We need a small three-jaw pneumatic centring gripper for robots that load machining cells. It picks up rings and bushes by the bore, up to 1.65 kg. If the air fails or someone hits the emergency stop, the part must stay on the gripper. The customers are plants that run the robots themselves and pay for repairs, so their fitters must be able to open it up and buy seals and bearings anywhere. Plan on 1,500 a year. It's a premium product: long life and accuracy come before price.

Each jaw moves 4 mm. At 6 bar I want 505 N outward, summed over the jaws and measured 20 mm up the fingers, and at least 120 N there with no air. It has to close fully on anything from 4 to 6.5 bar. Some fingers are 68 mm long, and the jaws must stand the full 505 N, shared equally, at their tips. Centring should repeat within 0.02 mm. Keep it under 50 mm high, inside an 80 mm circle with the jaws open, and under 400 g. It works at 5 to 90 °C and needs IP40.

It bolts to a round adapter face 50 mm across: three screws at 120° on a 44 mm circle, M3 from the jaw side or M4 from the plate, plus two opposite 3 mm dowels on a 45 mm circle. Some plates feed air through that face, 7.5 mm either side of the centre line and 18.7 mm off the axis. Otherwise it's M5 fittings with 4 mm studs. Fingers sit on two M3 screws 12 mm apart, with 5 mm centring sleeves. It must take our 4 mm round magnetic switches, an M5 purge line for dusty cells, and optional dust covers and a sprung pusher.

The designer's answer:

**What the brief asks of the mechanism**

- 505 N over three jaws is 168 N each. At the tip of a 68 mm finger it acts 74.9 mm above the middle of the jaw guide, a moment of 12.6 Nm. That sizes the guides.
- The part weighs 16.2 N. At a friction of 0.15 it needs 108 N of grip just to hang there without air.
- Closing at 4 bar limits how strong the no-air grip can be.

**Layout and drive**

1. **One central piston drives all three jaws through a wedge.** Three radial cylinders would each need 168 / 0.6 = 280 mm², a 19 mm bore, and would still need a linkage to centre the part. One wedge moves the jaws equally in both directions.

2. **Springs keep the grip.** A check valve alone would trap air, but a leaking seal would then drop the part. Two nested springs push the piston up, which opens the jaws. Their rates are 4.6 and 3.6 N/mm. From 47 mm free to 21.75 mm fitted they give 207 N, and 247 N with the jaws closed. They are wound in opposite hands so their coils cannot interlock.

3. **The bore is 35 mm.** At 4 bar the rod side gives 884 mm² × 0.4 = 353 N against 247 N of springs, leaving 106 N for seals and guides. A 30 mm bore would leave 4 N and stick. A 40 mm bore would break into the switch channels, whose inner edge is 18.95 mm from the axis. At 35 mm the wall there is 1.45 mm, and 1.05 mm at the bore's mouth.

4. **The wedge slopes 40° from the axis.** The piston travels 4.08 / tan 40° = 4.86 mm. With 4.77 mm the hook's play, 0.06 / cos 40°, would take 0.08 mm off each jaw's 4 mm on reversal. With greased friction of 0.1 the slope passes on 0.98 of the piston's force. At 50° it would pass 0.68, and the grip would fall to about 450 N. At 30° the travel would be 7.0 mm, costing height and 18 N of closing margin.

**Carrying long fingers**

5. **Each jaw runs on three trapezoidal ribs a side.** With the jaw open, the worse end, about 22 mm of rib stays in the guide. Six ribs with 2 mm of overlap give 6 × 12,600 / (12 × 22²) = 13 MPa at the ends. A single rib a side would see three times that. The head is 65 mm across to give this length.

6. **The jaws are case-hardened 16MnCr5 in hard-anodised 7075-T6.** Rib flanks and tips are ground to leave 0.018 mm play per face once the guide is anodised. The price is that jaws are matched to their guides. Each housing's guide size is kept on file under the number on its type label, and spare jaws are ground to it.

7. **The rod has its own bush.** If one jaw meets the work first, the wedge is pushed sideways with up to 850 N at 6.5 bar. That is 11 MPa over a 10 × 8 mm bush. With the jaws open the slope's force line crosses the axis near the bush's middle; near closed it drops to the lower edge, where pressure is several times higher. The bush sits in a boss hanging inside the hollow piston, which saves height. The piston rim clears the bore by 0.15 mm all round, so only its seal touches.

**Sealing and air**

8. **The cap closes metal to metal, with an O-ring on its spigot.** The switch notches leave under 1 mm of land beside the bore's mouth, too little for a flat gasket. The two sliding rings are squeezed by only 11% to keep drag low.

9. **Each M5 port also reaches the mounting face.** Port A feeds the spring room and opens the jaws; port B feeds the rod side and closes them. M3 plugs shut the face outlets when hoses are used. The port holes stop 0.65 mm short of the bore, so studs longer than 4 mm are not allowed.

10. **A piloted check valve for line A comes with the gripper.** On the springs alone the part has only 156 × 0.15 − 16 = 7 N to spare in a robot stop. The valve traps the air when the supply fails, opens when B is fed, and has a bleed for repairs. The plant's control valve must stay on A when its current fails, or B would open the check valve.

There is no wiring on board. Switches clamp in two lengthwise channels, and their cables leave through wider notches in the cap. Two magnets in the piston face the channels, and a 1 mm pin keeps the piston clocked.

**Making it at 1,500 a year**

- Housing: turned and milled from 7075-T6 bar. A casting would still need its bore, guides and threads machined. The guides are blind at the centre, so disc cutters make them. Hard anodised, then the bore is lapped.
- Spring cap and piston: 7075-T6, turned, milled or drilled, hard anodised.
- Jaws: milled from flat bar, hardened, blackened, ground.
- Wedge hook: 16MnCr5, turned and milled in one piece, hardened; rod and slopes ground.
- Centre cover: 304 sheet, laser-cut, countersunk.
- Springs: coiled, ends ground, preset, load tested.
- Labels: die-cut PET foil, the type label printed with its housing's number.
- Bought: O-rings, wrapped PTFE-lined bush, magnets, pins, screws, plugs and a copper sealing washer.
- Bought and packed loose: the piloted check valve, and two M3 threaded rods, cut to 60 mm and slotted, with nuts and 9 mm washers.

**Assembly**

1. Press the bush and cap pin into the housing, fit the rod seal, and grease everything that slides.
2. Slide the jaws in from outside, to 4.1 mm beyond open.
3. Press the clocking pin into the rod's end, then lower the wedge hook from above; its hooks catch the jaws and draw them in.
4. Push the piston in from below, with its magnets and seal, and fix it with the M4 screw on its sealing washer.
5. Load the cap with rings, plugs and springs. Slide it up two guide rods, press it home and fit eight M3 screws.
6. Fit the centre cover, purge plug and labels. Test for leaks, stroke and force.

Service runs in reverse, once line A has been bled. The springs stand 25 mm longer than fitted and the cap screws engage 8.8 mm, so the cap must be held in a press when it comes off. For fitters without one, two M3 threaded rods come with the gripper, with nuts and 9 mm washers; plain 7 mm ones would barely span the screw seats. The rods are 60 mm long, for 10 mm of thread, 14.5 mm of cap, 25.25 mm of spring travel and 3.2 mm of nut and washer. A slot in each rod's end lets a screwdriver hold it while its nut turns; a rod that turned too could unscrew from the housing. They replace two opposite cap screws first and let the cap down; otherwise it flies off with (25.25 − 8.8) × 8.2 = 135 N behind it.

**Check against the brief**

| Target | Verdict |
|---|---|
| 505 N at 6 bar, 20 mm up | Met by estimate: (577 + 207 − 40 seal drag) × 0.86 = 640 N |
| 120 N without air | Met by estimate at the weakest spring position: (207 − 25) × 0.86 = 156 N, or 139 N with springs a tenth too weak |
| 4 mm a jaw | Not shown yet: 4.86 × tan 40° − 0.08 = 4.0 mm, after the hook's play, leaves nothing to spare; the tolerances on the piston's stops and that play must be added up and allowed for in the piston's travel, and the stroke is to be measured |
| Closes from 4 bar | To be tested; 106 N spare, 81 N with springs a tenth too strong |
| 505 N shared at 68 mm finger tips | To be tested: rib pressure is low at 13 MPa, but the jaw's walls beside its T-slot are only 1.15 mm thick, and their stress must be worked out first |
| 1.65 kg, held without air | Missed for now in a robot stop on the springs alone, and otherwise to be tested: with 20 mm fingers 156 N holds it hanging still, against the 108 N needed, but with 68 mm fingers guide friction may use up that margin; either way little is left for a hard robot stop. The check valve in line A keeps the air in: from 4 bar, (385 + 207 − 40) × 0.86 × 0.15 = 71 N then carries the 16 N part on 20 mm fingers. For when that air has leaked away, the fingers need grippier faces, which a pull test has yet to choose; they may mark the bore, and whether that is allowed has to be asked |
| Repeat within 0.02 mm | To be tested, and in doubt: the rod has a nominal 0.03 mm of play in its bush, up to about 0.09 mm within a standard bush's tolerance, and the part's centre shifts with the wedge. If it doesn't settle in the same place each time, each rod must be ground to its own pressed-in bush, and a new bush may then need a new wedge hook |
| Under 50 mm high, 80 mm circle | Met: 44.5 mm and 72 mm over the ribs' corners, jaws open |
| Under 400 g | Met by estimate: no more than 340 g |
| IP40 | To be tested; the gap under the cover is 0.5 mm |
| 5 to 90 °C | To be tested; the magnets are a high-temperature grade, and the check valve must be one too, as many are rated only to 60 °C |
| Adapter, fingers, fittings, switches, purge and options | Met on fit; plates that feed air need their own O-ring seats and plugs in the two side ports, and the switching points are to be tested |
| Repair by plant fitters | Partly met: seals and bush are standard, and the rods above stand in for a press, which is still to be tried, but a worn jaw needs a matched replacement, ground to the guide size on file for its housing, which the buyer has yet to agree to |
| Long life | Not shown: the brief gives no number of cycles, so one must be settled, and guides, bush, seals and springs run to it |
| Price | Not costed |

With 68 mm fingers the lever on the ribs grows from 27 to 75 mm. Friction then takes a larger share, so grip will be lower than at 20 mm, with and without air. That has to be measured before it is published.

The model below doesn't have the grippier finger faces, nor the check valve and rods that come loose with the gripper. These three jobs, and the sums, tests and questions still open above, hold up its release:

1. Try both valves and the finger faces in emergency stops with 68 mm fingers, and closing at 4 bar.
2. Take a sprung cap off and on with the rods.
3. Measure the stroke.

design.py (build123d, millimetres) builds the pieces and their assembly, and ends with product, the parts list, where each made piece names the folder of its shop programs. Its other words: bodies: what moves as one, the first standing still; joins: how the copies of a body hold; joints: a tree, each at 0 in the pose drawn; stops: copies that meet at the end of a range; loops: pins that close a linkage; springs: their two ends; order: each copy with the way it comes from, and how far; show: about six seconds of the product at work; along: threaded on before the wire is fixed; yearly: how many are made in a year; spec: the ratings, loads, sizes and flows of such a product; aside: pushed off its place meanwhile; drives: what moves each axis; tools: tool points with their payload.

FILE: design.py
"""Three-jaw pneumatic centric gripper, size 50, 4 mm a jaw, with springs that keep an inside grip.

The ports face -y."""

from math import cos, hypot, pi, radians, sin, tan

from build123d import *


STROKE = 4                        # of each jaw
JAW_ANGLES = (90, 210, 330)
SIDE_ANGLES = (30, 150, 270)
BODY_D = 50                       # port band and spring cap
EDGE = 0.2                        # broken edges
LEAD = 0.3                        # lead-in chamfers
TAP_DRILL = {2: 1.6, 2.5: 2.05, 3: 2.5, 4: 3.3, 5: 4.2}

# Housing: z = 0 is the face that lies on the cap
HEAD_D = 65
HOUSING_H = 29
HEAD_CHAMFER = 0.4
BAND_H = 12
BAND_FILLET = 0.5
FLANGE_FLAT = 27                  # from the axis
LEDGE_Z = 18
LEDGE_FILLET = 0.38
HEAD_FLAT = 24
BEVEL_H, BEVEL_ANGLE = 3, 30
SCALLOP_W, SCALLOP_CORNER = 6.2, 0.3
STAR_R, STAR_D = 15.75, 5.5       # spring holes for the optional pressure star
STAR_DEPTH = 10
WINDOW_Z, WINDOW_L, WINDOW_W = 24.8, 5, 2.5
LABEL_R, LABEL_OFFSET, LABEL_L, LABEL_W = 18.7, 10.6, 9.4, 3.3
LABEL_T, LABEL_SINK, LABEL_PLAY = 0.2, 0.3, 0.15
END_HOLE_Z, END_HOLE_PITCH, END_HOLE_M, END_HOLE_MOUTH = 14.9, 14, 2.5, 3.8
END_HOLE_THREAD, END_HOLE_DEPTH = 5, 6.5
BORE_D, BORE_DEPTH = 35, 13.8
BORE_LEAD, SEAL_LEAD_ANGLE = 1.5, 15  # a mouth of 35.8 for rings of 35.7 at most
FLOOR_Z = 15.4                    # floor of the wedge room
ROOM_D, ROOM_ARM_W, ROOM_ARM_R = 15, 8, 13.5  # wedge room
# A boss hangs from the roof into the piston. It holds the rod's bush (ISO 3547, seat H7) and, under that, the rod seal
BOSS_D, BOSS_HOLE_D, BOSS_LAND = 15.4, 10.2, 0.8
BUSH_OD, BUSH_L, BUSH_LEAD, BUSH_JOINT = 12, 8, 0.6, 0.2

# Mounting face: M3 from the jaw side or M4 from below, and two dowels 3 H7
MOUNT_R, MOUNT_M, MOUNT_CLEAR = 22, 4, 4.5
MOUNT_THREAD = 10
DOWEL_R, DOWEL_D, DOWEL_ANGLES = 22.5, 3, (0, 180)
DOWEL_DEPTH = 6

# C-slots for 4 mm round magnetic switches, and their lead-outs in the cap
SENSOR_ANGLES = (50, 130)
SENSOR_R, SENSOR_D, SENSOR_MOUTH = 21.1, 4.3, 3.7
NOTCH_R, NOTCH_W = 21.35, 5.2

# Air: M5 ports for the 4 mm studs of ISO 16030, A opens and B closes; M3 direct ports; M5 purge port
# Thread depths are those of the tap's tip: the M5 bottoming tap leads by 1.5 pitches, the others by 2.5
PORT_ANGLES = (255, 285)
PORT_Z, PORT_M, SPOT_D, SPOT_DEPTH = 6, 5, 9, 0.45
PORT_THREAD, PORT_DEPTH = 5.2, 6.4
DIRECT_PORTS = ((-7.5, -18.7), (7.5, -18.7))
DIRECT_M = 3
DIRECT_PLUG_L, DIRECT_THREAD, DIRECT_DEPTH = 3, 4.5, 5.5
DUCT_D = 2
INLET_D, INLET_H, INLET_R = 9, 1.5, 15.7  # slit from duct B into the rod side, above the piston seal
FEED_D, FEED_H, FEED_R, FEED_Z = 14, 2, 13.2, 10.5  # slit from duct A into the spring room, under the cap seal
PURGE_SIDE, PURGE_OFFSET, PURGE_Z, PURGE_M, PURGE_MOUTH = 150, 6.2, 15, 5, 5.6
PURGE_PLUG_L, PURGE_THREAD, PURGE_DEPTH = 5, 6.5, 7.8
PURGE_DUCT_Z, PURGE_DUCT_L = 15.7, 20  # over the cylinder's roof
PLUG_SINK = 0.2

# Multi-tooth guide; a jaw's origin is under its inner end, and x points outward
# The ground flanks carry the finger's moment, and the ground tips guide the jaw sideways
# The disc cutters have no corner radius, so the roots of ribs, T-slots and hooks are sharp
JAW_R, JAW_Z = 9.3, 17.6          # where the open jaw stands in the housing
JAW_L, JAW_W, JAW_H = 26, 9.8, 12.4
PAD_L, STEP_H = 18.5, 9.9
RIBS, RIB_Z, RIB_PITCH, RIB_H, RIB_ROOT, RIB_FLANK = 3, 2.5, 3, 2.3, 2.1, 17
RIB_LEAD = 0.6                    # chamfer at the ribs' inner ends
GUIDE_GAP = 0.3                   # at the ribs' roots and under the jaw
GUIDE_PLAY = 0.03                 # on each flank and tip; anodising leaves 0.018
# Finger face: two M3 threads under seats for centring sleeves 5 h6
FINGER_X, FINGER_PITCH, FINGER_M, SLEEVE_D = 10.9, 12, 3, 5
SLEEVE_DEPTH, FINGER_THREAD, FINGER_DEPTH = 2.5, 8, 9.5

# Wedge hook: z = 0 is the underside of its head
WEDGE_Z, WEDGE_H, WEDGE_D = 20.5, 7, 30
WEDGE_ANGLE, PUSH_R = 40, 17.2    # from the axis; the pushing slopes meet z = 0 at PUSH_R
ARM_W, NECK_W, ARM_FILLET = 7.2, 3.6, 6.5
HOOK_T, LIP_T = 2.6, 2.3          # square to the slope
HOOK_PLAY, HOOK_GAP, NECK_GAP = 0.06, 0.3, 0.6  # on the slopes that bear, round the hooks, and across the neck
HOOK_LEAD = 0.5                   # chamfer at the hooks' feet
ROD_D, ROD_PLAY, ROD_LEAD = 10, 0.03, 1.2
RELIEF_W, RELIEF_DEPTH = 1.1, 0.3
ROD_M, ROD_THREAD, ROD_DEPTH = 4, 10, 11.2
PIN_D, PIN_WALL, PIN_L, PIN_R, PIN_PROUD, PIN_ANGLE, PIN_PLAY = 1, 0.2, 4, 3.5, 1.5, 90, 0.1

# Piston: z = 0 is the underside of its rim. The rod's bush guides it, and only its seal touches the bore
PISTON_H, PISTON_RIM_H, PISTON_PLAY = 5.05, 4.25, 0.3
STOP_OD, CUP_D, CUP_Z, SEAT_Z = 20, 16, -5.5, -8  # stop ring, room for the boss, and the rod's seat
HUB_D, HUB_L, HUB_LEAD = 19, 11, 2  # its cone finds the inner spring as the cap goes on
VENT_W, VENT_ANGLE = 3.2, 270     # lets the air inside the stop ring while that lies on the roof
MAGNET_D, MAGNET_H, MAGNET_R, GLUE_GAP = 4, 2, 12.7, 0.1  # grade N42SH for 90 C
PISTON_SCREW_L, PISTON_SCREW_CLEAR = 12, 4.3
WASHER_OD, WASHER_ID, WASHER_T = 8, 4.2, 1

# O-rings to ISO 3601, with their grooves. The two that slide are squeezed by 11%, to keep their drag low
PISTON_RING_ID, PISTON_CORD, PISTON_GROOVE_D, PISTON_GROOVE_W = 31, 2, 31.45, 2.65
ROD_CORD, ROD_GROOVE_D, ROD_GROOVE_W = 1.5, 12.65, 2
# The cap closes metal to metal: one ring on its spigot is squeezed by 17%, and one round each duct by 20%
CAP_RING_ID, CAP_CORD, CAP_GROOVE_D, CAP_GROOVE_W, CAP_GROOVE_Z = 32, 1.5, 32.5, 2, 1.2
DUCT_RING_ID, DUCT_CORD, DUCT_SEAT_D, DUCT_SEAT_DEPTH = 2.5, 1, 4.4, 0.8

# Two nested springs of opposite hand, with ground ends: 4.6 and 3.6 N/mm, together 207 N open and 247 N closed.
# Closed, they bear 790 and 840 MPa, 42% of the wire's strength, and stand 3.7 and 3.9 mm off solid
SPRING_OD, SPRING_WIRE, SPRING_COILS = 30, 2.4, 3.5
INNER_OD, INNER_WIRE, INNER_COILS = 23.6, 2, 4.5
SPRING_FREE, SPRING_Z = 47, 1.5

# Spring cap: z = 0 is the mounting face
CAP_H = 14.5
RECESS_D, RECESS_DEPTH = 32, 0.2
SCREW_R, SCREW_ANGLES = 21.25, (14, 69, 111, 166, 194, 226, 314, 346)
SCREW_M, SCREW_CLEAR, SCREW_SEAT_D, SCREW_SEAT_Z = 3, 3.4, 5.9, 3.3
SCREW_L, SCREW_THREAD, SCREW_DEPTH = 20, 10.3, 11.1
SPIGOT_PLAY = 0.12                # anodising takes 0.05 of it
# A pin clocks the cap before its spigot enters, and with it the dowel holes: 0.02 tight in the housing, 0.02 free in the cap
CAP_PIN_D, CAP_PIN_L, CAP_PIN_FIT, CAP_PIN_SINK, CAP_PIN_ANGLE = 3, 12, 0.02, 6, 90
# The pocket's wall guides the outer spring, and a post as wide as the piston's hub the inner one
POCKET_D, POST_Z, POST_LEAD = 30.8, 7, 0.6
WELL_D, WELL_Z = 9, 2             # room for the piston screw

# Centre cover, with countersinks to ISO 15065
COVER_D, COVER_FLAT = 25.2, 11.7
COVER_T, COVER_SINK, COVER_PLAY = 1.52, 1, 0.2
COVER_SCREW_R, COVER_SCREW_M, COVER_HEAD_D, COVER_SINK_D = 10.25, 2, 3.8, 4.4
COVER_CLEAR, COVER_SCREW_L, COVER_THREAD, COVER_DEPTH = 2.4, 5, 4.6, 5.4

# Sizes that follow
WEDGE_STROKE = STROKE + HOOK_PLAY / cos(radians(WEDGE_ANGLE))  # the hook's play comes off it on reversal; the joints below have no play and run all of it
PISTON_STROKE = WEDGE_STROKE / tan(radians(WEDGE_ANGLE))
GUIDE_Z = JAW_Z - GUIDE_GAP
SPOT_R = BODY_D / 2 - SPOT_DEPTH
BUSH_Z = FLOOR_Z - BUSH_L
ROD_RING_Z = BUSH_Z - BOSS_LAND - ROD_GROOVE_W / 2
BOSS_Z = ROD_RING_Z - ROD_GROOVE_W / 2 - BOSS_LAND
PISTON_Z = BORE_DEPTH - PISTON_H
ROD_L = WEDGE_Z - PISTON_Z - SEAT_Z
SPIGOT_TOP = CAP_H + PISTON_Z - PISTON_STROKE
CAP_RING_Z = CAP_H + CAP_GROOVE_Z + CAP_GROOVE_W / 2
SPRING_FITTED = CAP_H + PISTON_Z - SPRING_Z
HOOK_FOOT_R = PUSH_R - HOOK_T / cos(radians(WEDGE_ANGLE))
JAW_PUSH_X = PUSH_R - JAW_R + (WEDGE_Z - JAW_Z) * tan(radians(WEDGE_ANGLE))
COVER_HEAD_H = (COVER_SINK_D - COVER_SCREW_M) / 2
FINGER_HOLES = (FINGER_X, FINGER_X + FINGER_PITCH)
END_HOLE_R = ((HEAD_D / 2) ** 2 - ((END_HOLE_PITCH - END_HOLE_MOUTH) / 2) ** 2) ** 0.5
UP = (Align.CENTER, Align.CENTER, Align.MIN)
DOWN = (Align.CENTER, Align.CENTER, Align.MAX)


def polar(r, angle, offset=0):
    """The point r out along angle, and offset to the left of that line."""
    a = radians(angle)
    return r * cos(a) - offset * sin(a), r * sin(a) + offset * cos(a)


def facing(angle, r, z, offset=0):
    """An upright plane that looks outward along angle."""
    return Plane((*polar(r, angle, offset), z), x_dir=(*polar(0, angle, 1), 0), z_dir=(*polar(1, angle), 0))


def from_below(points, z=0):
    """Planes that look down, for holes that enter from underneath."""
    return [Plane((x, y, z), x_dir=(1, 0, 0), z_dir=(0, 0, -1)) for x, y in points]


def slope(x, angle=0):
    """The wedge's pushing plane, which meets z = 0 at x; its own x runs down and outward."""
    a = radians(WEDGE_ANGLE)
    return Plane((*polar(x, angle), 0), x_dir=(*polar(sin(a), angle), -cos(a)), z_dir=(*polar(cos(a), angle), sin(a)))


def bore(d, depth):
    Cylinder(d / 2, depth, align=DOWN, mode=Mode.SUBTRACT)


def countersink(d, to_d, angle=90):
    Cone(to_d / 2, d / 2, (d - to_d) / 2 / tan(radians(angle / 2)), align=DOWN, mode=Mode.SUBTRACT)


def pocket(d, depth):
    bore(d, depth)
    countersink(d + 2 * LEAD, d)


def tapped(m, thread, depth, mouth=0):
    bore(TAP_DRILL[m], depth)
    bore(m, thread)
    if mouth:
        countersink(mouth, m)


def rib_outline(half_width, height, play=0):
    """The three ribs of the right side, from below; half_width is where they start."""
    lean = tan(radians(RIB_FLANK))
    root = RIB_ROOT / 2 + play / cos(radians(RIB_FLANK)) - (half_width - JAW_W / 2) * lean
    tip = root - height * lean
    points = []
    for k in range(RIBS):
        z = RIB_Z + k * RIB_PITCH
        points += [(half_width, z - root), (half_width + height, z - tip), (half_width + height, z + tip), (half_width, z + root)]
    return points


def mirrored(right):
    return right + [(-y, z) for y, z in reversed(right)]


JAW_SECTION = mirrored([(JAW_W / 2, 0), *rib_outline(JAW_W / 2, RIB_H), (JAW_W / 2, JAW_H)])
SLOT_HALF = JAW_W / 2 + GUIDE_GAP
GUIDE_SECTION = mirrored([(SLOT_HALF, -GUIDE_GAP), *rib_outline(SLOT_HALF, RIB_H + GUIDE_PLAY - GUIDE_GAP, GUIDE_PLAY), (SLOT_HALF, JAW_H)])
SCREW_POINTS = [polar(SCREW_R, a) for a in SCREW_ANGLES]
MOUNT_POINTS = [polar(MOUNT_R, a) for a in SIDE_ANGLES]
COVER_POINTS = [polar(COVER_SCREW_R, a) for a in SIDE_ANGLES]
LABEL_POINTS = [(side * LABEL_OFFSET, -LABEL_R) for side in (-1, 1)]
MAGNET_POINTS = [polar(MAGNET_R, a) for a in SENSOR_ANGLES]
END_HOLES = [facing(a, END_HOLE_R, END_HOLE_Z, side * END_HOLE_PITCH / 2) for a in JAW_ANGLES for side in (-1, 1)]
PIN_POINT = polar(PIN_R, PIN_ANGLE)
CAP_PIN_POINT = polar(SCREW_R, CAP_PIN_ANGLE)
FEED_POINT, INLET_POINT = (tuple(v * r / hypot(*duct) for v in duct) for duct, r in zip(DIRECT_PORTS, (FEED_R, INLET_R)))


def side_cut():
    """What one side of the head loses above the ledge: the flat and the scallop for a mounting screw."""
    with BuildPart() as cut:
        with BuildSketch(Plane.XY.offset(LEDGE_Z)) as plan:
            with Locations((HEAD_FLAT, 0)):
                Rectangle(HEAD_D / 2, HEAD_D, align=(Align.MIN, Align.CENTER))
            SlotCenterPoint((FLANGE_FLAT, 0), (MOUNT_R, 0), SCALLOP_W)
            fillet([v for v in plan.vertices() if abs(v.X - HEAD_FLAT) < 0.01 and abs(v.Y) < SCALLOP_W], SCALLOP_CORNER)
        extrude(amount=HOUSING_H - LEDGE_Z)
        fillet(cut.edges().group_by(Axis.Z)[0], LEDGE_FILLET)
        with BuildSketch(Plane.XZ):
            Polygon((HEAD_FLAT, HOUSING_H - BEVEL_H), (HEAD_FLAT, HOUSING_H), (HEAD_FLAT - BEVEL_H * tan(radians(BEVEL_ANGLE)), HOUSING_H), align=None)
        extrude(amount=HEAD_D / 2, both=True)
    return cut.part


def make_housing():
    head_r, band_r, bore_r, bush_r, hole_r = HEAD_D / 2, BODY_D / 2, BORE_D / 2, BUSH_OD / 2, BOSS_HOLE_D / 2
    side = side_cut()
    with BuildPart() as housing:
        with BuildSketch(Plane.XZ) as section:
            Polygon((bore_r + BORE_LEAD * tan(radians(SEAL_LEAD_ANGLE)), 0), (band_r - EDGE, 0), (band_r, EDGE), (band_r, BAND_H),
                    (head_r - EDGE, BAND_H), (head_r, BAND_H + EDGE), (head_r, HOUSING_H - HEAD_CHAMFER), (head_r - HEAD_CHAMFER, HOUSING_H),
                    (ROOM_D / 2, HOUSING_H), (ROOM_D / 2, FLOOR_Z), (bush_r + LEAD, FLOOR_Z), (bush_r, FLOOR_Z - LEAD),
                    (bush_r, BUSH_Z), (hole_r, BUSH_Z), (hole_r, BOSS_Z + EDGE), (hole_r + EDGE, BOSS_Z), (BOSS_D / 2, BOSS_Z),
                    (BOSS_D / 2, BORE_DEPTH), (bore_r, BORE_DEPTH), (bore_r, BORE_LEAD), align=None)
            fillet(section.vertices().sort_by_distance((band_r, BAND_H, 0))[0], BAND_FILLET)
            with Locations((0, ROD_RING_Z)):
                Rectangle(ROD_GROOVE_D, ROD_GROOVE_W, mode=Mode.SUBTRACT)
        revolve(axis=Axis.Z)

        # Three sides: flats on the flange, flats and scallops on the head
        with BuildSketch():
            RegularPolygon(FLANGE_FLAT, 3, major_radius=False, rotation=JAW_ANGLES[0])
        extrude(amount=HOUSING_H, mode=Mode.INTERSECT)
        with PolarLocations(0, 3, SIDE_ANGLES[0]):
            add(side, mode=Mode.SUBTRACT)

        # Jaw guides, the wedge's room under them and the cover's seat over them
        with BuildSketch(*[facing(a, 0, JAW_Z) for a in JAW_ANGLES]):
            Polygon(*GUIDE_SECTION, align=None)
        extrude(amount=head_r + 1, mode=Mode.SUBTRACT)
        with BuildSketch(Plane.XY.offset(FLOOR_Z)):
            with PolarLocations((ROOM_D / 2 + ROOM_ARM_R) / 2, 3, JAW_ANGLES[0]):
                SlotCenterToCenter(ROOM_ARM_R - ROOM_D / 2, ROOM_ARM_W)
        extrude(amount=JAW_Z - FLOOR_Z, mode=Mode.SUBTRACT)
        with Locations((0, 0, HOUSING_H)):
            bore(COVER_D + COVER_PLAY, COVER_SINK)
        with Locations(*[(*p, HOUSING_H - COVER_SINK) for p in COVER_POINTS]):
            tapped(COVER_SCREW_M, COVER_THREAD, COVER_DEPTH, COVER_SCREW_M + 2 * EDGE)

        # Pressure star holes with their windows, label recesses, holes for dust covers
        with Locations(*[(*polar(STAR_R, a), HOUSING_H) for a in SIDE_ANGLES]):
            bore(STAR_D, STAR_DEPTH)
        with BuildSketch(*[facing(a, STAR_R, WINDOW_Z) for a in SIDE_ANGLES]):
            SlotOverall(WINDOW_L, WINDOW_W, rotation=90)
        extrude(amount=MOUNT_R - STAR_R, mode=Mode.SUBTRACT)
        with BuildSketch(Plane.XY.offset(HOUSING_H)):
            with Locations(*LABEL_POINTS):
                SlotOverall(LABEL_L + 2 * LABEL_PLAY, LABEL_W + 2 * LABEL_PLAY)
        extrude(amount=-LABEL_SINK, mode=Mode.SUBTRACT)
        with Locations(*END_HOLES):
            tapped(END_HOLE_M, END_HOLE_THREAD, END_HOLE_DEPTH, END_HOLE_MOUTH)

        # Sensor slots
        with BuildSketch():
            with Locations(*[Location(polar(SENSOR_R, a), a) for a in SENSOR_ANGLES]):
                Circle(SENSOR_D / 2)
                Rectangle(head_r - SENSOR_R, SENSOR_MOUTH, align=(Align.MIN, Align.CENTER))
        extrude(amount=HOUSING_H, mode=Mode.SUBTRACT)

        # Mounting holes, and the cap's threads and pin
        with Locations(*from_below(MOUNT_POINTS)):
            tapped(MOUNT_M, MOUNT_THREAD, LEDGE_Z, MOUNT_M + 2 * EDGE)
        with Locations(*[(*p, LEDGE_Z) for p in MOUNT_POINTS]):
            countersink(MOUNT_M, TAP_DRILL[MOUNT_M], 118)
        with Locations(*from_below(SCREW_POINTS)):
            tapped(SCREW_M, SCREW_THREAD, SCREW_DEPTH, SCREW_M + 2 * EDGE)
        with Locations(*from_below([CAP_PIN_POINT])):
            pocket(CAP_PIN_D - CAP_PIN_FIT, CAP_PIN_SINK)

        # Ports; duct A runs down to the cap, duct B also up to the rod side
        with Locations(*[facing(a, band_r, PORT_Z) for a in PORT_ANGLES]):
            bore(SPOT_D, SPOT_DEPTH)
        with Locations(*[facing(a, SPOT_R, PORT_Z) for a in PORT_ANGLES]):
            tapped(PORT_M, PORT_THREAD, PORT_DEPTH, PORT_M + EDGE)
        for duct, depth in zip(from_below(DIRECT_PORTS), (PORT_Z + DUCT_D / 2, BORE_DEPTH)):
            with Locations(duct):
                bore(DUCT_D, depth)
        with Locations((*INLET_POINT, BORE_DEPTH)):
            bore(INLET_D, INLET_H)
        with Locations(facing(PURGE_SIDE, FLANGE_FLAT, PURGE_Z, PURGE_OFFSET)):
            tapped(PURGE_M, PURGE_THREAD, PURGE_DEPTH, PURGE_MOUTH)
        with Locations(facing(PURGE_SIDE, FLANGE_FLAT, PURGE_DUCT_Z, PURGE_OFFSET)):
            bore(DUCT_D, PURGE_DUCT_L)
    return housing.part


def make_spring_cap():
    body_r, spigot_r, pocket_r, post_r = BODY_D / 2, (BORE_D - SPIGOT_PLAY) / 2, POCKET_D / 2, HUB_D / 2
    low, high = CAP_RING_Z - CAP_GROOVE_W / 2, CAP_RING_Z + CAP_GROOVE_W / 2
    with BuildPart() as cap:
        with BuildSketch(Plane.XZ):
            Polygon((0, RECESS_DEPTH), (RECESS_D / 2, RECESS_DEPTH), (RECESS_D / 2, 0), (body_r - LEAD, 0), (body_r, LEAD),
                    (body_r, CAP_H - EDGE), (body_r - EDGE, CAP_H), (spigot_r, CAP_H),
                    (spigot_r, low), (CAP_GROOVE_D / 2, low), (CAP_GROOVE_D / 2, high), (spigot_r, high),
                    (spigot_r, SPIGOT_TOP - EDGE), (spigot_r - EDGE, SPIGOT_TOP), (pocket_r + LEAD, SPIGOT_TOP), (pocket_r, SPIGOT_TOP - LEAD),
                    (pocket_r, SPRING_Z), (post_r, SPRING_Z), (post_r, POST_Z - POST_LEAD), (post_r - POST_LEAD, POST_Z),
                    (WELL_D / 2, POST_Z), (WELL_D / 2, WELL_Z), (0, WELL_Z), align=None)
        revolve(axis=Axis.Z)
        with Locations((*CAP_PIN_POINT, CAP_H)):
            pocket(CAP_PIN_D + CAP_PIN_FIT, CAP_PIN_L - CAP_PIN_SINK + LEAD)
        with BuildSketch():
            with Locations(*[Location(polar(body_r, a), a) for a in SENSOR_ANGLES]):
                SlotCenterToCenter(2 * (body_r - NOTCH_R), NOTCH_W)
        extrude(amount=CAP_H, mode=Mode.SUBTRACT)
        with Locations(*from_below(SCREW_POINTS)):
            bore(SCREW_CLEAR, CAP_H)
            bore(SCREW_SEAT_D, SCREW_SEAT_Z)
            countersink(SCREW_SEAT_D + 2 * EDGE, SCREW_SEAT_D)
        with Locations(*from_below(MOUNT_POINTS)):
            bore(MOUNT_CLEAR, CAP_H)
        with Locations(*from_below([polar(DOWEL_R, a) for a in DOWEL_ANGLES])):
            bore(DOWEL_D, DOWEL_DEPTH)
            countersink(DOWEL_D + 2 * EDGE, DOWEL_D)
        with Locations(*from_below(DIRECT_PORTS)):
            tapped(DIRECT_M, DIRECT_THREAD, DIRECT_DEPTH)
            bore(DUCT_D, CAP_H)
        with Locations(*[(*p, CAP_H) for p in DIRECT_PORTS]):
            bore(DUCT_SEAT_D, DUCT_SEAT_DEPTH)
        with Locations((*FEED_POINT, FEED_Z + FEED_H)):
            bore(FEED_D, FEED_H)
    return cap.part


def make_base_jaw():
    with BuildPart() as jaw:
        with BuildSketch(Plane.YZ):
            Polygon(*JAW_SECTION, align=None)
        extrude(amount=JAW_L)
        with BuildSketch() as plan:
            Rectangle(JAW_L, JAW_W + 2 * RIB_H, align=(Align.MIN, Align.CENTER))
            chamfer(plan.vertices().group_by(Axis.X)[0], RIB_LEAD)
            chamfer(plan.vertices().group_by(Axis.X)[-1], EDGE)
        extrude(amount=JAW_H, mode=Mode.INTERSECT)
        with Locations((0, 0, STEP_H)):
            Box(JAW_L - PAD_L, JAW_W, JAW_H - STEP_H, align=(Align.MIN, Align.CENTER, Align.MIN), mode=Mode.SUBTRACT)
        chamfer(jaw.edges().group_by(Axis.Z)[-1], EDGE)

        # Sloping T-slot: its floor is pushed to open, its lips are pulled to close
        wide, narrow, lips = ARM_W + HOOK_GAP, NECK_W + NECK_GAP, HOOK_T + HOOK_PLAY
        for top, width, depth in ((0, wide, lips), (0, narrow, JAW_H), (lips + LIP_T, wide, JAW_H)):
            with Locations(slope(JAW_PUSH_X).offset(-top)):
                Box(2 * JAW_L, width, depth, align=DOWN, mode=Mode.SUBTRACT)
        with Locations(*[(x, 0, JAW_H) for x in FINGER_HOLES]):
            tapped(FINGER_M, FINGER_THREAD, FINGER_DEPTH)
            bore(SLEEVE_D, SLEEVE_DEPTH)
            countersink(SLEEVE_D + 2 * EDGE, SLEEVE_D)
    return jaw.part


def wedge_plan():
    """Three arms with round roots."""
    with BuildSketch() as plan:
        with PolarLocations(0, 3, JAW_ANGLES[0]):
            Rectangle(WEDGE_D, ARM_W, align=(Align.MIN, Align.CENTER))
        fillet([v for v in plan.vertices() if hypot(v.X, v.Y) < ARM_W], ARM_FILLET)
        Circle(WEDGE_D / 2, mode=Mode.INTERSECT)
    return plan.sketch


def make_wedge_hook():
    rod_r, plan = (ROD_D - ROD_PLAY) / 2, wedge_plan()
    with BuildPart() as wedge:
        extrude(plan, amount=WEDGE_H)
        slopes = [slope(PUSH_R, a) for a in JAW_ANGLES]
        with Locations(*slopes):
            Box(WEDGE_D, 2 * ARM_W, WEDGE_H, align=UP, mode=Mode.SUBTRACT)
        with Locations(*[s.offset(-HOOK_T) for s in slopes]):
            with Locations(*[(0, side * (NECK_W + ARM_W) / 2) for side in (-1, 1)]):
                Box(2 * WEDGE_D, ARM_W, HOOK_PLAY + LIP_T + HOOK_GAP, align=DOWN, mode=Mode.SUBTRACT)
        with BuildSketch(*[facing(a, HOOK_FOOT_R - 2 * HOOK_LEAD, 0) for a in JAW_ANGLES]):
            with Locations(*[(side * ARM_W / 2, 0) for side in (-1, 1)]):
                RegularPolygon(HOOK_LEAD, 4)
        extrude(amount=ARM_W, mode=Mode.SUBTRACT)
        with BuildSketch(Plane.XZ):
            Polygon((0, 0), (0, -ROD_L), (rod_r - ROD_LEAD * tan(radians(SEAL_LEAD_ANGLE)), -ROD_L), (rod_r, ROD_LEAD - ROD_L),
                    (rod_r, -RELIEF_W), (rod_r - RELIEF_DEPTH, -RELIEF_W), (rod_r - RELIEF_DEPTH, 0), align=None)
        revolve(axis=Axis.Z)
        with Locations(*from_below([(0, 0)], -ROD_L)):
            tapped(ROD_M, ROD_THREAD, ROD_DEPTH, ROD_M + EDGE)
        with Locations(*from_below([PIN_POINT], -ROD_L)):
            bore(PIN_D, PIN_L - PIN_PROUD)
    return wedge.part


def make_piston():
    r, root_r = (BORE_D - PISTON_PLAY) / 2, PISTON_GROOVE_D / 2
    low, high = (PISTON_RIM_H - PISTON_GROOVE_W) / 2, (PISTON_RIM_H + PISTON_GROOVE_W) / 2
    with BuildPart() as piston:
        with BuildSketch(Plane.XZ):
            Polygon((PISTON_SCREW_CLEAR / 2, -HUB_L), (HUB_D / 2 - HUB_LEAD, -HUB_L), (HUB_D / 2, HUB_LEAD - HUB_L), (HUB_D / 2, 0),
                    (r - EDGE, 0), (r, EDGE), (r, low), (root_r, low), (root_r, high), (r, high),
                    (r, PISTON_RIM_H - LEAD), (r - LEAD, PISTON_RIM_H), (STOP_OD / 2, PISTON_RIM_H), (STOP_OD / 2, PISTON_H),
                    (CUP_D / 2 + LEAD, PISTON_H), (CUP_D / 2, PISTON_H - LEAD), (CUP_D / 2, CUP_Z), (ROD_D / 2 + LEAD, CUP_Z),
                    (ROD_D / 2, CUP_Z - LEAD), (ROD_D / 2, SEAT_Z), (PISTON_SCREW_CLEAR / 2, SEAT_Z), align=None)
        revolve(axis=Axis.Z)
        with Locations(Location((0, 0, PISTON_RIM_H), (0, 0, VENT_ANGLE))):
            Box(STOP_OD, VENT_W, PISTON_H, align=(Align.MIN, Align.CENTER, Align.MIN), mode=Mode.SUBTRACT)
        with Locations(*[(*p, PISTON_RIM_H) for p in MAGNET_POINTS]):
            pocket(MAGNET_D + GLUE_GAP, MAGNET_H)
        with Locations((*PIN_POINT, SEAT_Z)):
            bore(PIN_D + PIN_PLAY, PIN_PROUD + LEAD)
    return piston.part


def cover_plan():
    with BuildSketch() as plan:
        Circle(COVER_D / 2)
        RegularPolygon(COVER_FLAT, 3, major_radius=False, rotation=SIDE_ANGLES[0], mode=Mode.INTERSECT)
    return plan.sketch


def make_centre_cover():
    plan = cover_plan()
    with BuildPart() as cover:
        extrude(plan, amount=COVER_T)
        with Locations(*[(*p, COVER_T) for p in COVER_POINTS]):
            bore(COVER_CLEAR, COVER_T)
            countersink(COVER_SINK_D, COVER_CLEAR)
    return cover.part


def make_label():
    with BuildPart() as label:
        with BuildSketch():
            SlotOverall(LABEL_L, LABEL_W)
        extrude(amount=LABEL_T)
    return label.part


def tube(outer, inner, length):
    with BuildPart() as part:
        Cylinder(outer / 2, length, align=UP)
        Cylinder(inner / 2, length, align=UP, mode=Mode.SUBTRACT)
    return part.part


def make_spring():
    # The room that the fitted coil takes
    return tube(SPRING_OD, SPRING_OD - 2 * SPRING_WIRE, SPRING_FITTED)


def make_inner_spring():
    # The room that the fitted coil takes
    return tube(INNER_OD, INNER_OD - 2 * INNER_WIRE, SPRING_FITTED)


# Bought pieces

def six_lobe(across):
    """The socket of ISO 10664."""
    with BuildSketch() as socket:
        Circle(across / 2)
        with PolarLocations(0.53 * across, 6):
            Circle(0.17 * across, mode=Mode.SUBTRACT)
    return socket.sketch


def socket_screw(m, length, head_d, key):
    with BuildPart() as screw:
        Cylinder(head_d / 2, m, align=UP)
        chamfer(screw.edges().sort_by(Axis.Z)[-1], m / 10)
        Cylinder(m / 2, length, align=DOWN)
        chamfer(screw.edges().sort_by(Axis.Z)[0], m / 10)
        with BuildSketch(Plane.XY.offset(m)):
            RegularPolygon(key / 2, 6, major_radius=False)
        extrude(amount=-0.55 * m, mode=Mode.SUBTRACT)
    return screw.part


def make_cap_screw():
    return socket_screw(SCREW_M, SCREW_L, 5.5, 2.5)


def make_piston_screw():
    return socket_screw(ROD_M, PISTON_SCREW_L, 7, 3)


def make_cover_screw():
    socket = six_lobe(1.75)
    with BuildPart() as screw:
        Cone(COVER_SCREW_M / 2, COVER_SINK_D / 2, COVER_HEAD_H, align=DOWN)
        Cylinder(COVER_HEAD_D / 2, COVER_HEAD_H, align=DOWN, mode=Mode.INTERSECT)
        Cylinder(COVER_SCREW_M / 2, COVER_SCREW_L, align=DOWN)
        chamfer(screw.edges().sort_by(Axis.Z)[0], EDGE)
        extrude(socket, amount=-0.7, mode=Mode.SUBTRACT)
    return screw.part


def plug(m, length, across):
    socket = six_lobe(across)
    with BuildPart() as part:
        Cylinder(m / 2, length, align=DOWN)
        chamfer(part.edges().filter_by(GeomType.CIRCLE), m / 10)
        extrude(socket, amount=-length / 2, mode=Mode.SUBTRACT)
    return part.part


def make_direct_plug():
    return plug(DIRECT_M, DIRECT_PLUG_L, 1.75)


def make_purge_plug():
    return plug(PURGE_M, PURGE_PLUG_L, 2.8)


def o_ring(inner, cord):
    with BuildPart() as ring:
        Torus((inner + cord) / 2, cord / 2)
    return ring.part


def make_piston_seal():
    return o_ring(PISTON_RING_ID, PISTON_CORD)


def make_rod_seal():
    return o_ring(ROD_D, ROD_CORD)


def make_cap_seal():
    return o_ring(CAP_RING_ID, CAP_CORD)


def make_duct_seal():
    return o_ring(DUCT_RING_ID, DUCT_CORD)


def make_rod_bush():
    with BuildPart() as bush:
        Cylinder(BUSH_OD / 2, BUSH_L, align=UP)
        chamfer(bush.edges().filter_by(GeomType.CIRCLE), BUSH_LEAD, EDGE, reference=bush.faces().filter_by(GeomType.CYLINDER)[0])
        Cylinder(ROD_D / 2, BUSH_L, align=UP, mode=Mode.SUBTRACT)
        chamfer(bush.edges().filter_by(GeomType.CIRCLE).sort_by(SortBy.RADIUS)[:2], EDGE)
        # The joint faces a jaw, away from which that jaw's load pushes the rod
        Box(BUSH_JOINT, BUSH_OD, BUSH_L, align=(Align.CENTER, Align.MIN, Align.MIN), mode=Mode.SUBTRACT)
    return bush.part


def make_sealing_washer():
    return tube(WASHER_OD, WASHER_ID, WASHER_T)


def slug(d, length, edge):
    with BuildPart() as part:
        Cylinder(d / 2, length, align=UP)
        chamfer(part.edges().filter_by(GeomType.CIRCLE), edge)
    return part.part


def make_magnet():
    return slug(MAGNET_D, MAGNET_H, EDGE)


def make_cap_pin():
    return slug(CAP_PIN_D, CAP_PIN_L, LEAD)


def make_clocking_pin():
    with BuildPart() as pin:
        Cylinder(PIN_D / 2, PIN_L, align=UP)
        chamfer(pin.edges().filter_by(GeomType.CIRCLE), PIN_WALL / 2)
        Cylinder(PIN_D / 2 - PIN_WALL, PIN_L, align=UP, mode=Mode.SUBTRACT)
        Box(PIN_D, PIN_WALL, PIN_L, align=(Align.MIN, Align.CENTER, Align.MIN), mode=Mode.SUBTRACT)
    return pin.part

# Heights above the mounting face
TOP = CAP_H + HOUSING_H
PISTON_AT = CAP_H + PISTON_Z
HUB_AT = PISTON_AT - HUB_L
COVER_AT = TOP - COVER_SINK
COVER_SCREW_AT = COVER_AT + COVER_T
HEIGHT = CAP_H + JAW_Z + JAW_H

if __name__ == "__main__":
    jaw, duct_seal, magnet, label = make_base_jaw(), make_duct_seal(), make_magnet(), make_label()
    cap_screw, cover_screw, direct_plug = make_cap_screw(), make_cover_screw(), make_direct_plug()
    assembly = Compound(children=[
        Location((0, 0, CAP_H)) * make_housing(),  # Housing-1
        Location() * make_spring_cap(),  # Spring cap-1
        Location((0, 0, CAP_RING_Z)) * make_cap_seal(),  # Cap seal-1
        *[Location((*p, CAP_H - DUCT_SEAT_DEPTH / 2)) * duct_seal for p in DIRECT_PORTS],  # Duct seal
        Location((*CAP_PIN_POINT, CAP_H + CAP_PIN_SINK - CAP_PIN_L)) * make_cap_pin(),  # Cap pin-1
        *[Location((*polar(JAW_R, a), CAP_H + JAW_Z), (0, 0, a)) * jaw for a in JAW_ANGLES],  # Base jaw
        Location((0, 0, CAP_H + WEDGE_Z)) * make_wedge_hook(),  # Wedge hook-1
        Location((0, 0, PISTON_AT)) * make_piston(),  # Piston-1
        Location((0, 0, PISTON_AT + PISTON_RIM_H / 2)) * make_piston_seal(),  # Piston seal-1
        Location((0, 0, CAP_H + ROD_RING_Z)) * make_rod_seal(),  # Rod seal-1
        Location((0, 0, CAP_H + BUSH_Z)) * make_rod_bush(),  # Rod bush-1
        Location((*PIN_POINT, PISTON_AT + SEAT_Z - PIN_PROUD)) * make_clocking_pin(),  # Clocking pin-1
        Location((0, 0, HUB_AT - WASHER_T)) * make_sealing_washer(),  # Sealing washer-1
        Location((0, 0, HUB_AT - WASHER_T), (180, 0, 0)) * make_piston_screw(),  # Piston screw-1
        *[Location((*p, PISTON_AT + PISTON_RIM_H - MAGNET_H)) * magnet for p in MAGNET_POINTS],  # Magnet
        Location((0, 0, SPRING_Z)) * make_spring(),  # Spring-1
        Location((0, 0, SPRING_Z)) * make_inner_spring(),  # Inner spring-1
        *[Location((*p, SCREW_SEAT_Z), (180, 0, 0)) * cap_screw for p in SCREW_POINTS],  # Cap screw
        *[Location((*p, PLUG_SINK), (180, 0, 0)) * direct_plug for p in DIRECT_PORTS],  # Direct port plug
        Location(facing(PURGE_SIDE, FLANGE_FLAT - PLUG_SINK, CAP_H + PURGE_Z, PURGE_OFFSET)) * make_purge_plug(),  # Purge plug-1
        Location((0, 0, COVER_AT)) * make_centre_cover(),  # Centre cover-1
        *[Location((*p, COVER_SCREW_AT)) * cover_screw for p in COVER_POINTS],  # Cover screw
        Location((*LABEL_POINTS[0], TOP - LABEL_SINK)) * label,  # Maker label-1
        Location((*LABEL_POINTS[1], TOP - LABEL_SINK)) * label,  # Type label-1
    ])


def copies(name, count):
    return [f"{name}-{k + 1}" for k in range(count)]


def outward(angle, length=1):
    return [*polar(length, angle), 0]


def male(d, pitch, start, end):
    return [{"male": True, "d": d, "pitch": pitch, "from": [0, 0, -start], "to": [0, 0, -end]}]


JAWS = [(f"jaw {k + 1}", copy, a) for k, (copy, a) in enumerate(zip(copies("Base jaw", 3), JAW_ANGLES))]
HOOK_Z = CAP_H + WEDGE_Z + WEDGE_H / 2
HOOK_R = (PUSH_R + HOOK_FOOT_R) / 2 - WEDGE_H / 2 * tan(radians(WEDGE_ANGLE))
JAW_OUT = 4.1                     # how far beyond open the jaws stand to take the wedge; 3.7 to 4.4 will do
PISTON_AREA, BAR, MOST_BAR, SPRING_FORCE = pi / 4 * BORE_D ** 2, 6, 6.5, 207
GRIP, LONGEST_FINGER = 505, 68

# Supply: filtered air, 4 to 6.5 bar, from an outside 5/2 valve that stays on A when its current fails; there are no electrics.
# A piloted check valve in line A, supplied with the gripper, traps the air if the supply fails.
# Port A, duct A and the feed slit fill the spring room: 577 N at 6 bar, 784 N with the springs, and the jaws open.
# Greased slopes and ribs (friction 0.1) pass 86% of that to fingers 20 mm long. Less the seals' drag, about 40 N under
# pressure and 25 N without, the fingers grip with 640 N in all, and with 156 N on the springs alone.
# Port B, duct B and the inlet slit fill the rod side, and the jaws close: at 4 bar with 353 N against the springs' 247 N.
# That leaves 106 N for seals and guides, and 81 N if the springs are a tenth too strong.
# With both ports vented the springs open the jaws and keep an inside grip.
product = {
    "name": "Three-jaw pneumatic centric gripper, size 50, with opening springs",
    "yearly": 1500,
    "pieces": {
        "Housing": {"folder": "housing", "material": "aluminium 7075-T6", "finish": "#9c9470 anodised aluminium"},
        "Spring cap": {"folder": "spring_cap", "material": "aluminium 7075-T6", "finish": "#ada271 anodised aluminium"},
        "Base jaw": {"folder": "base_jaw", "material": "case-hardening steel 16MnCr5", "finish": "#4b4b58 blackened steel"},
        "Wedge hook": {"folder": "wedge_hook", "material": "case-hardening steel 16MnCr5", "finish": "steel"},
        "Piston": {"folder": "piston", "material": "aluminium 7075-T6", "finish": "#9c9470 anodised aluminium"},
        "Centre cover": {"folder": "centre_cover", "material": "stainless steel 304", "finish": "stainless steel"},
        "Spring": {"folder": "spring", "material": "spring steel", "finish": "steel"},
        "Inner spring": {"folder": "inner_spring", "material": "spring steel", "finish": "steel"},
        "Maker label": {"folder": "label", "material": "PET", "finish": "#27406e plastic"},
        "Type label": {"folder": "label", "material": "PET", "finish": "#5f6078 plastic"},
        "Piston seal": {"bought": f"ORING {PISTON_RING_ID}x{PISTON_CORD}", "material": "rubber NBR"},
        "Rod seal": {"bought": f"ORING {ROD_D}x{ROD_CORD}", "material": "rubber NBR"},
        "Cap seal": {"bought": f"ORING {CAP_RING_ID}x{CAP_CORD}", "material": "rubber NBR"},
        "Duct seal": {"bought": f"ORING {DUCT_RING_ID}x{DUCT_CORD}", "material": "rubber NBR"},
        "Rod bush": {"bought": f"wrapped composite bush {ROD_D} x {BUSH_OD} x {BUSH_L}, ISO 3547", "material": "mild steel strip with sintered bronze and PTFE lining",
                     "finish": "tin-plated steel", "grams": 2.1},
        "Magnet": {"bought": f"MAGNET {MAGNET_D}x{MAGNET_H}"},
        "Cap pin": {"bought": f"ISO2338 {CAP_PIN_D}x{CAP_PIN_L}"},
        "Cap screw": {"bought": f"ISO4762 M{SCREW_M}x{SCREW_L}", "finish": "stainless steel"},
        "Piston screw": {"bought": f"ISO4762 M{ROD_M}x{PISTON_SCREW_L}"},
        "Sealing washer": {"bought": "flat sealing ring DIN 7603 4 x 8 x 1, copper, for M4", "material": "copper", "finish": "copper", "grams": 0.3},
        "Clocking pin": {"bought": "slotted spring pin ISO 8752 1 x 4, heavy duty", "material": "spring steel", "finish": "blackened steel", "grams": 0.02},
        "Cover screw": {"bought": "countersunk screw ISO 14581 M2x5, hexalobular T6", "material": "stainless steel", "finish": "stainless steel", "grams": 0.15,
                        "threads": male(COVER_SCREW_M, 0.4, COVER_HEAD_H, COVER_SCREW_L)},
        "Direct port plug": {"bought": "screw plug M3x3, hexalobular T6, coated with thread sealant", "material": "steel", "finish": "#4d76a0 paint", "grams": 0.13,
                             "threads": male(DIRECT_M, 0.5, 0, DIRECT_PLUG_L)},
        "Purge plug": {"bought": "screw plug M5x5, hexalobular T10, coated with thread sealant", "material": "steel", "finish": "zinc steel", "grams": 0.55,
                       "threads": male(PURGE_M, 0.8, 0, PURGE_PLUG_L)},
    },
    "bodies": {
        "housing": ["Housing-1"],
        "piston": ["Piston-1", "Wedge hook-1", "Piston seal-1", "Clocking pin-1", "Sealing washer-1", "Piston screw-1", *copies("Magnet", 2)],
        **{name: [copy] for name, copy, a in JAWS},
    },
    # Piston, cap and cover screws are set with medium thread locker; the list leaves that out
    "joins": [
        ["Clocking pin-1", "Wedge hook-1", "press"],
        ["Cap pin-1", "Housing-1", "press"],
        ["Rod bush-1", "Housing-1", "press"],
        *[[copy, "Piston-1", "glue"] for copy in copies("Magnet", 2)],
        ["Maker label-1", "Housing-1", "glue"],
        ["Type label-1", "Housing-1", "glue"],
    ],
    "joints": [
        {"name": "piston", "type": "slide", "on": "housing", "moves": "piston", "at": [0, 0, PISTON_AT], "axis": [0, 0, 1], "range": [-PISTON_STROKE, 0]},
        *[{"name": name, "type": "slide", "on": "housing", "moves": name, "at": [*polar(JAW_R + JAW_L / 2, a), CAP_H + JAW_Z + RIB_Z + RIB_PITCH],
           "axis": outward(a), "range": [-WEDGE_STROKE, 0]} for name, copy, a in JAWS],
    ],
    "loops": [{"between": [name, "piston"], "type": "slot", "at": [*polar(HOOK_R, a), HOOK_Z], "axis": outward(a + 90), "along": list(slope(PUSH_R, a).x_dir)}
              for name, copy, a in JAWS],
    "stops": [
        {"joint": "piston", "at": 0, "between": ["Piston-1", "Housing-1"]},
        {"joint": "piston", "at": -PISTON_STROKE, "between": ["Piston-1", "Spring cap-1"]},
    ],
    "springs": [{"copy": copy, "from": ["housing", [0, 0, SPRING_Z]], "to": ["piston", [0, 0, PISTON_AT]]} for copy in ("Spring-1", "Inner spring-1")],
    # The air's force on the full piston; the rod side gives 8% less
    "drives": [{"joint": "piston", "by": ["Housing-1", "Piston-1"], "rated": round(PISTON_AREA * BAR / 10), "peak": round(PISTON_AREA * MOST_BAR / 10), "speed": 200, "brake": False}],
    # The user's fingers on the three jaws carry the work; its centre stays on the housing's axis
    "tools": [{"on": "Housing-1", "at": [0, 0, HEIGHT + 20], "payload_kg": 1.65}],
    # Ribs, slopes, rod, bore, rings and springs are greased for life with PTFE grease as they go in; it also keeps rust off the steel
    "order": [
        {"put": ["Housing-1"]},
        {"put": ["Rod bush-1"], "from": [0, 0, 1], "travel": 25},
        {"put": ["Cap pin-1"], "from": [0, 0, -1], "travel": 8},
        {"put": ["Rod seal-1"], "from": [0, 0, -1], "travel": 20},
        *[{"put": [copy], "from": outward(a), "travel": 30} for name, copy, a in JAWS],
        {"group": "wedge", "steps": [{"put": ["Wedge hook-1"]}, {"put": ["Clocking pin-1"], "from": [0, 0, -1], "travel": 6}]},
        # Three stops on the fixture set the jaws. The hooks drop through the T-slots' mouths, land on the lips and draw the jaws in
        {"put": ["@wedge"], "from": [0, 0, 1], "travel": 30, "aside": {copy: outward(a, JAW_OUT) for name, copy, a in JAWS}},
        {"group": "piston", "steps": [{"put": ["Piston-1"]}, {"put": copies("Magnet", 2), "from": [0, 0, 1], "travel": 5},
                                      {"put": ["Piston seal-1"], "from": [0, 0, 1], "travel": 6}]},
        {"put": ["@piston"], "from": [0, 0, -1], "travel": 20},
        {"put": ["Sealing washer-1"], "from": [0, 0, -1], "travel": 10},
        {"put": ["Piston screw-1"], "from": [0, 0, -1], "travel": 20},
        {"group": "cap", "steps": [{"put": ["Spring cap-1"]}, {"put": copies("Direct port plug", 2), "from": [0, 0, -1], "travel": 5},
                                   {"put": copies("Duct seal", 2), "from": [0, 0, 1], "travel": 6},
                                   {"put": ["Cap seal-1"], "from": [0, 0, 1], "travel": 5},
                                   {"put": ["Inner spring-1"], "from": [0, 0, 1], "travel": 20},
                                   {"put": ["Spring-1"], "from": [0, 0, 1], "travel": 25}]},
        # The cap slides on two guide rods, screwed for the while into the mounting threads. A press holds it against
        # the springs until its screws are in, and again when they are taken out; in a plant, the two M3 rods supplied do both
        {"put": ["@cap"], "from": [0, 0, -1], "travel": 35},
        {"put": copies("Cap screw", len(SCREW_ANGLES)), "from": [0, 0, -1], "travel": 25},
        {"put": ["Centre cover-1"], "from": [0, 0, 1], "travel": 5},
        {"put": copies("Cover screw", 3), "from": [0, 0, 1], "travel": 8},
        {"put": ["Purge plug-1"], "from": outward(PURGE_SIDE), "travel": 8},
        {"put": ["Maker label-1", "Type label-1"], "from": [0, 0, 1], "travel": 3},
    ],
    "show": [
        {"move": {"piston": -PISTON_STROKE}, "seconds": 1.4},
        {"move": {"piston": -1}, "seconds": 1},
        {"move": {"piston": -PISTON_STROKE}, "seconds": 1},
        {"move": {"piston": 0}, "seconds": 1},
        {"move": {"piston": -PISTON_STROKE}, "seconds": 0.8},
        {"move": {"piston": 0}, "seconds": 0.8},
    ],
    "spec": {
        "grams": 340,
        "size": [None, None, 44.5],
        "ip": 40,
        "mates": [["Housing-1", "M5"], ["Spring cap-1", "PCD 44"], ["Base jaw-1", "M3"]],
        "work": [{"drive": "piston", "by": "fluid", "out": "jaw 1", "travel": STROKE, "newtons": GRIP, "rated": round(PISTON_AREA * BAR / 10) + SPRING_FORCE}],
        "flows": [
            {"of": "air", "bar": BAR, "in": [*polar(SPOT_R - 1, PORT_ANGLES[0]), CAP_H + PORT_Z], "out": [0, POCKET_D / 2 + 1, PISTON_AT - 2], "bore": 1.5},
            {"of": "air", "bar": BAR, "in": [*polar(SPOT_R - 1, PORT_ANGLES[1]), CAP_H + PORT_Z], "out": [0, MAGNET_R, CAP_H + BORE_DEPTH - 2],
             "open": {"piston": -PISTON_STROKE}, "bore": 1.5},
        ],
        "loads": [{"in": "Housing-1", "bar": MOST_BAR}, {"in": "Spring cap-1", "bar": MOST_BAR},
                  {"on": "Base jaw-1", "newtons": round(GRIP / 3), "way": outward(JAW_ANGLES[0], -1), "at": [*polar(JAW_R + FINGER_X + FINGER_PITCH / 2, JAW_ANGLES[0]), HEIGHT + LONGEST_FINGER]}],
    },
}
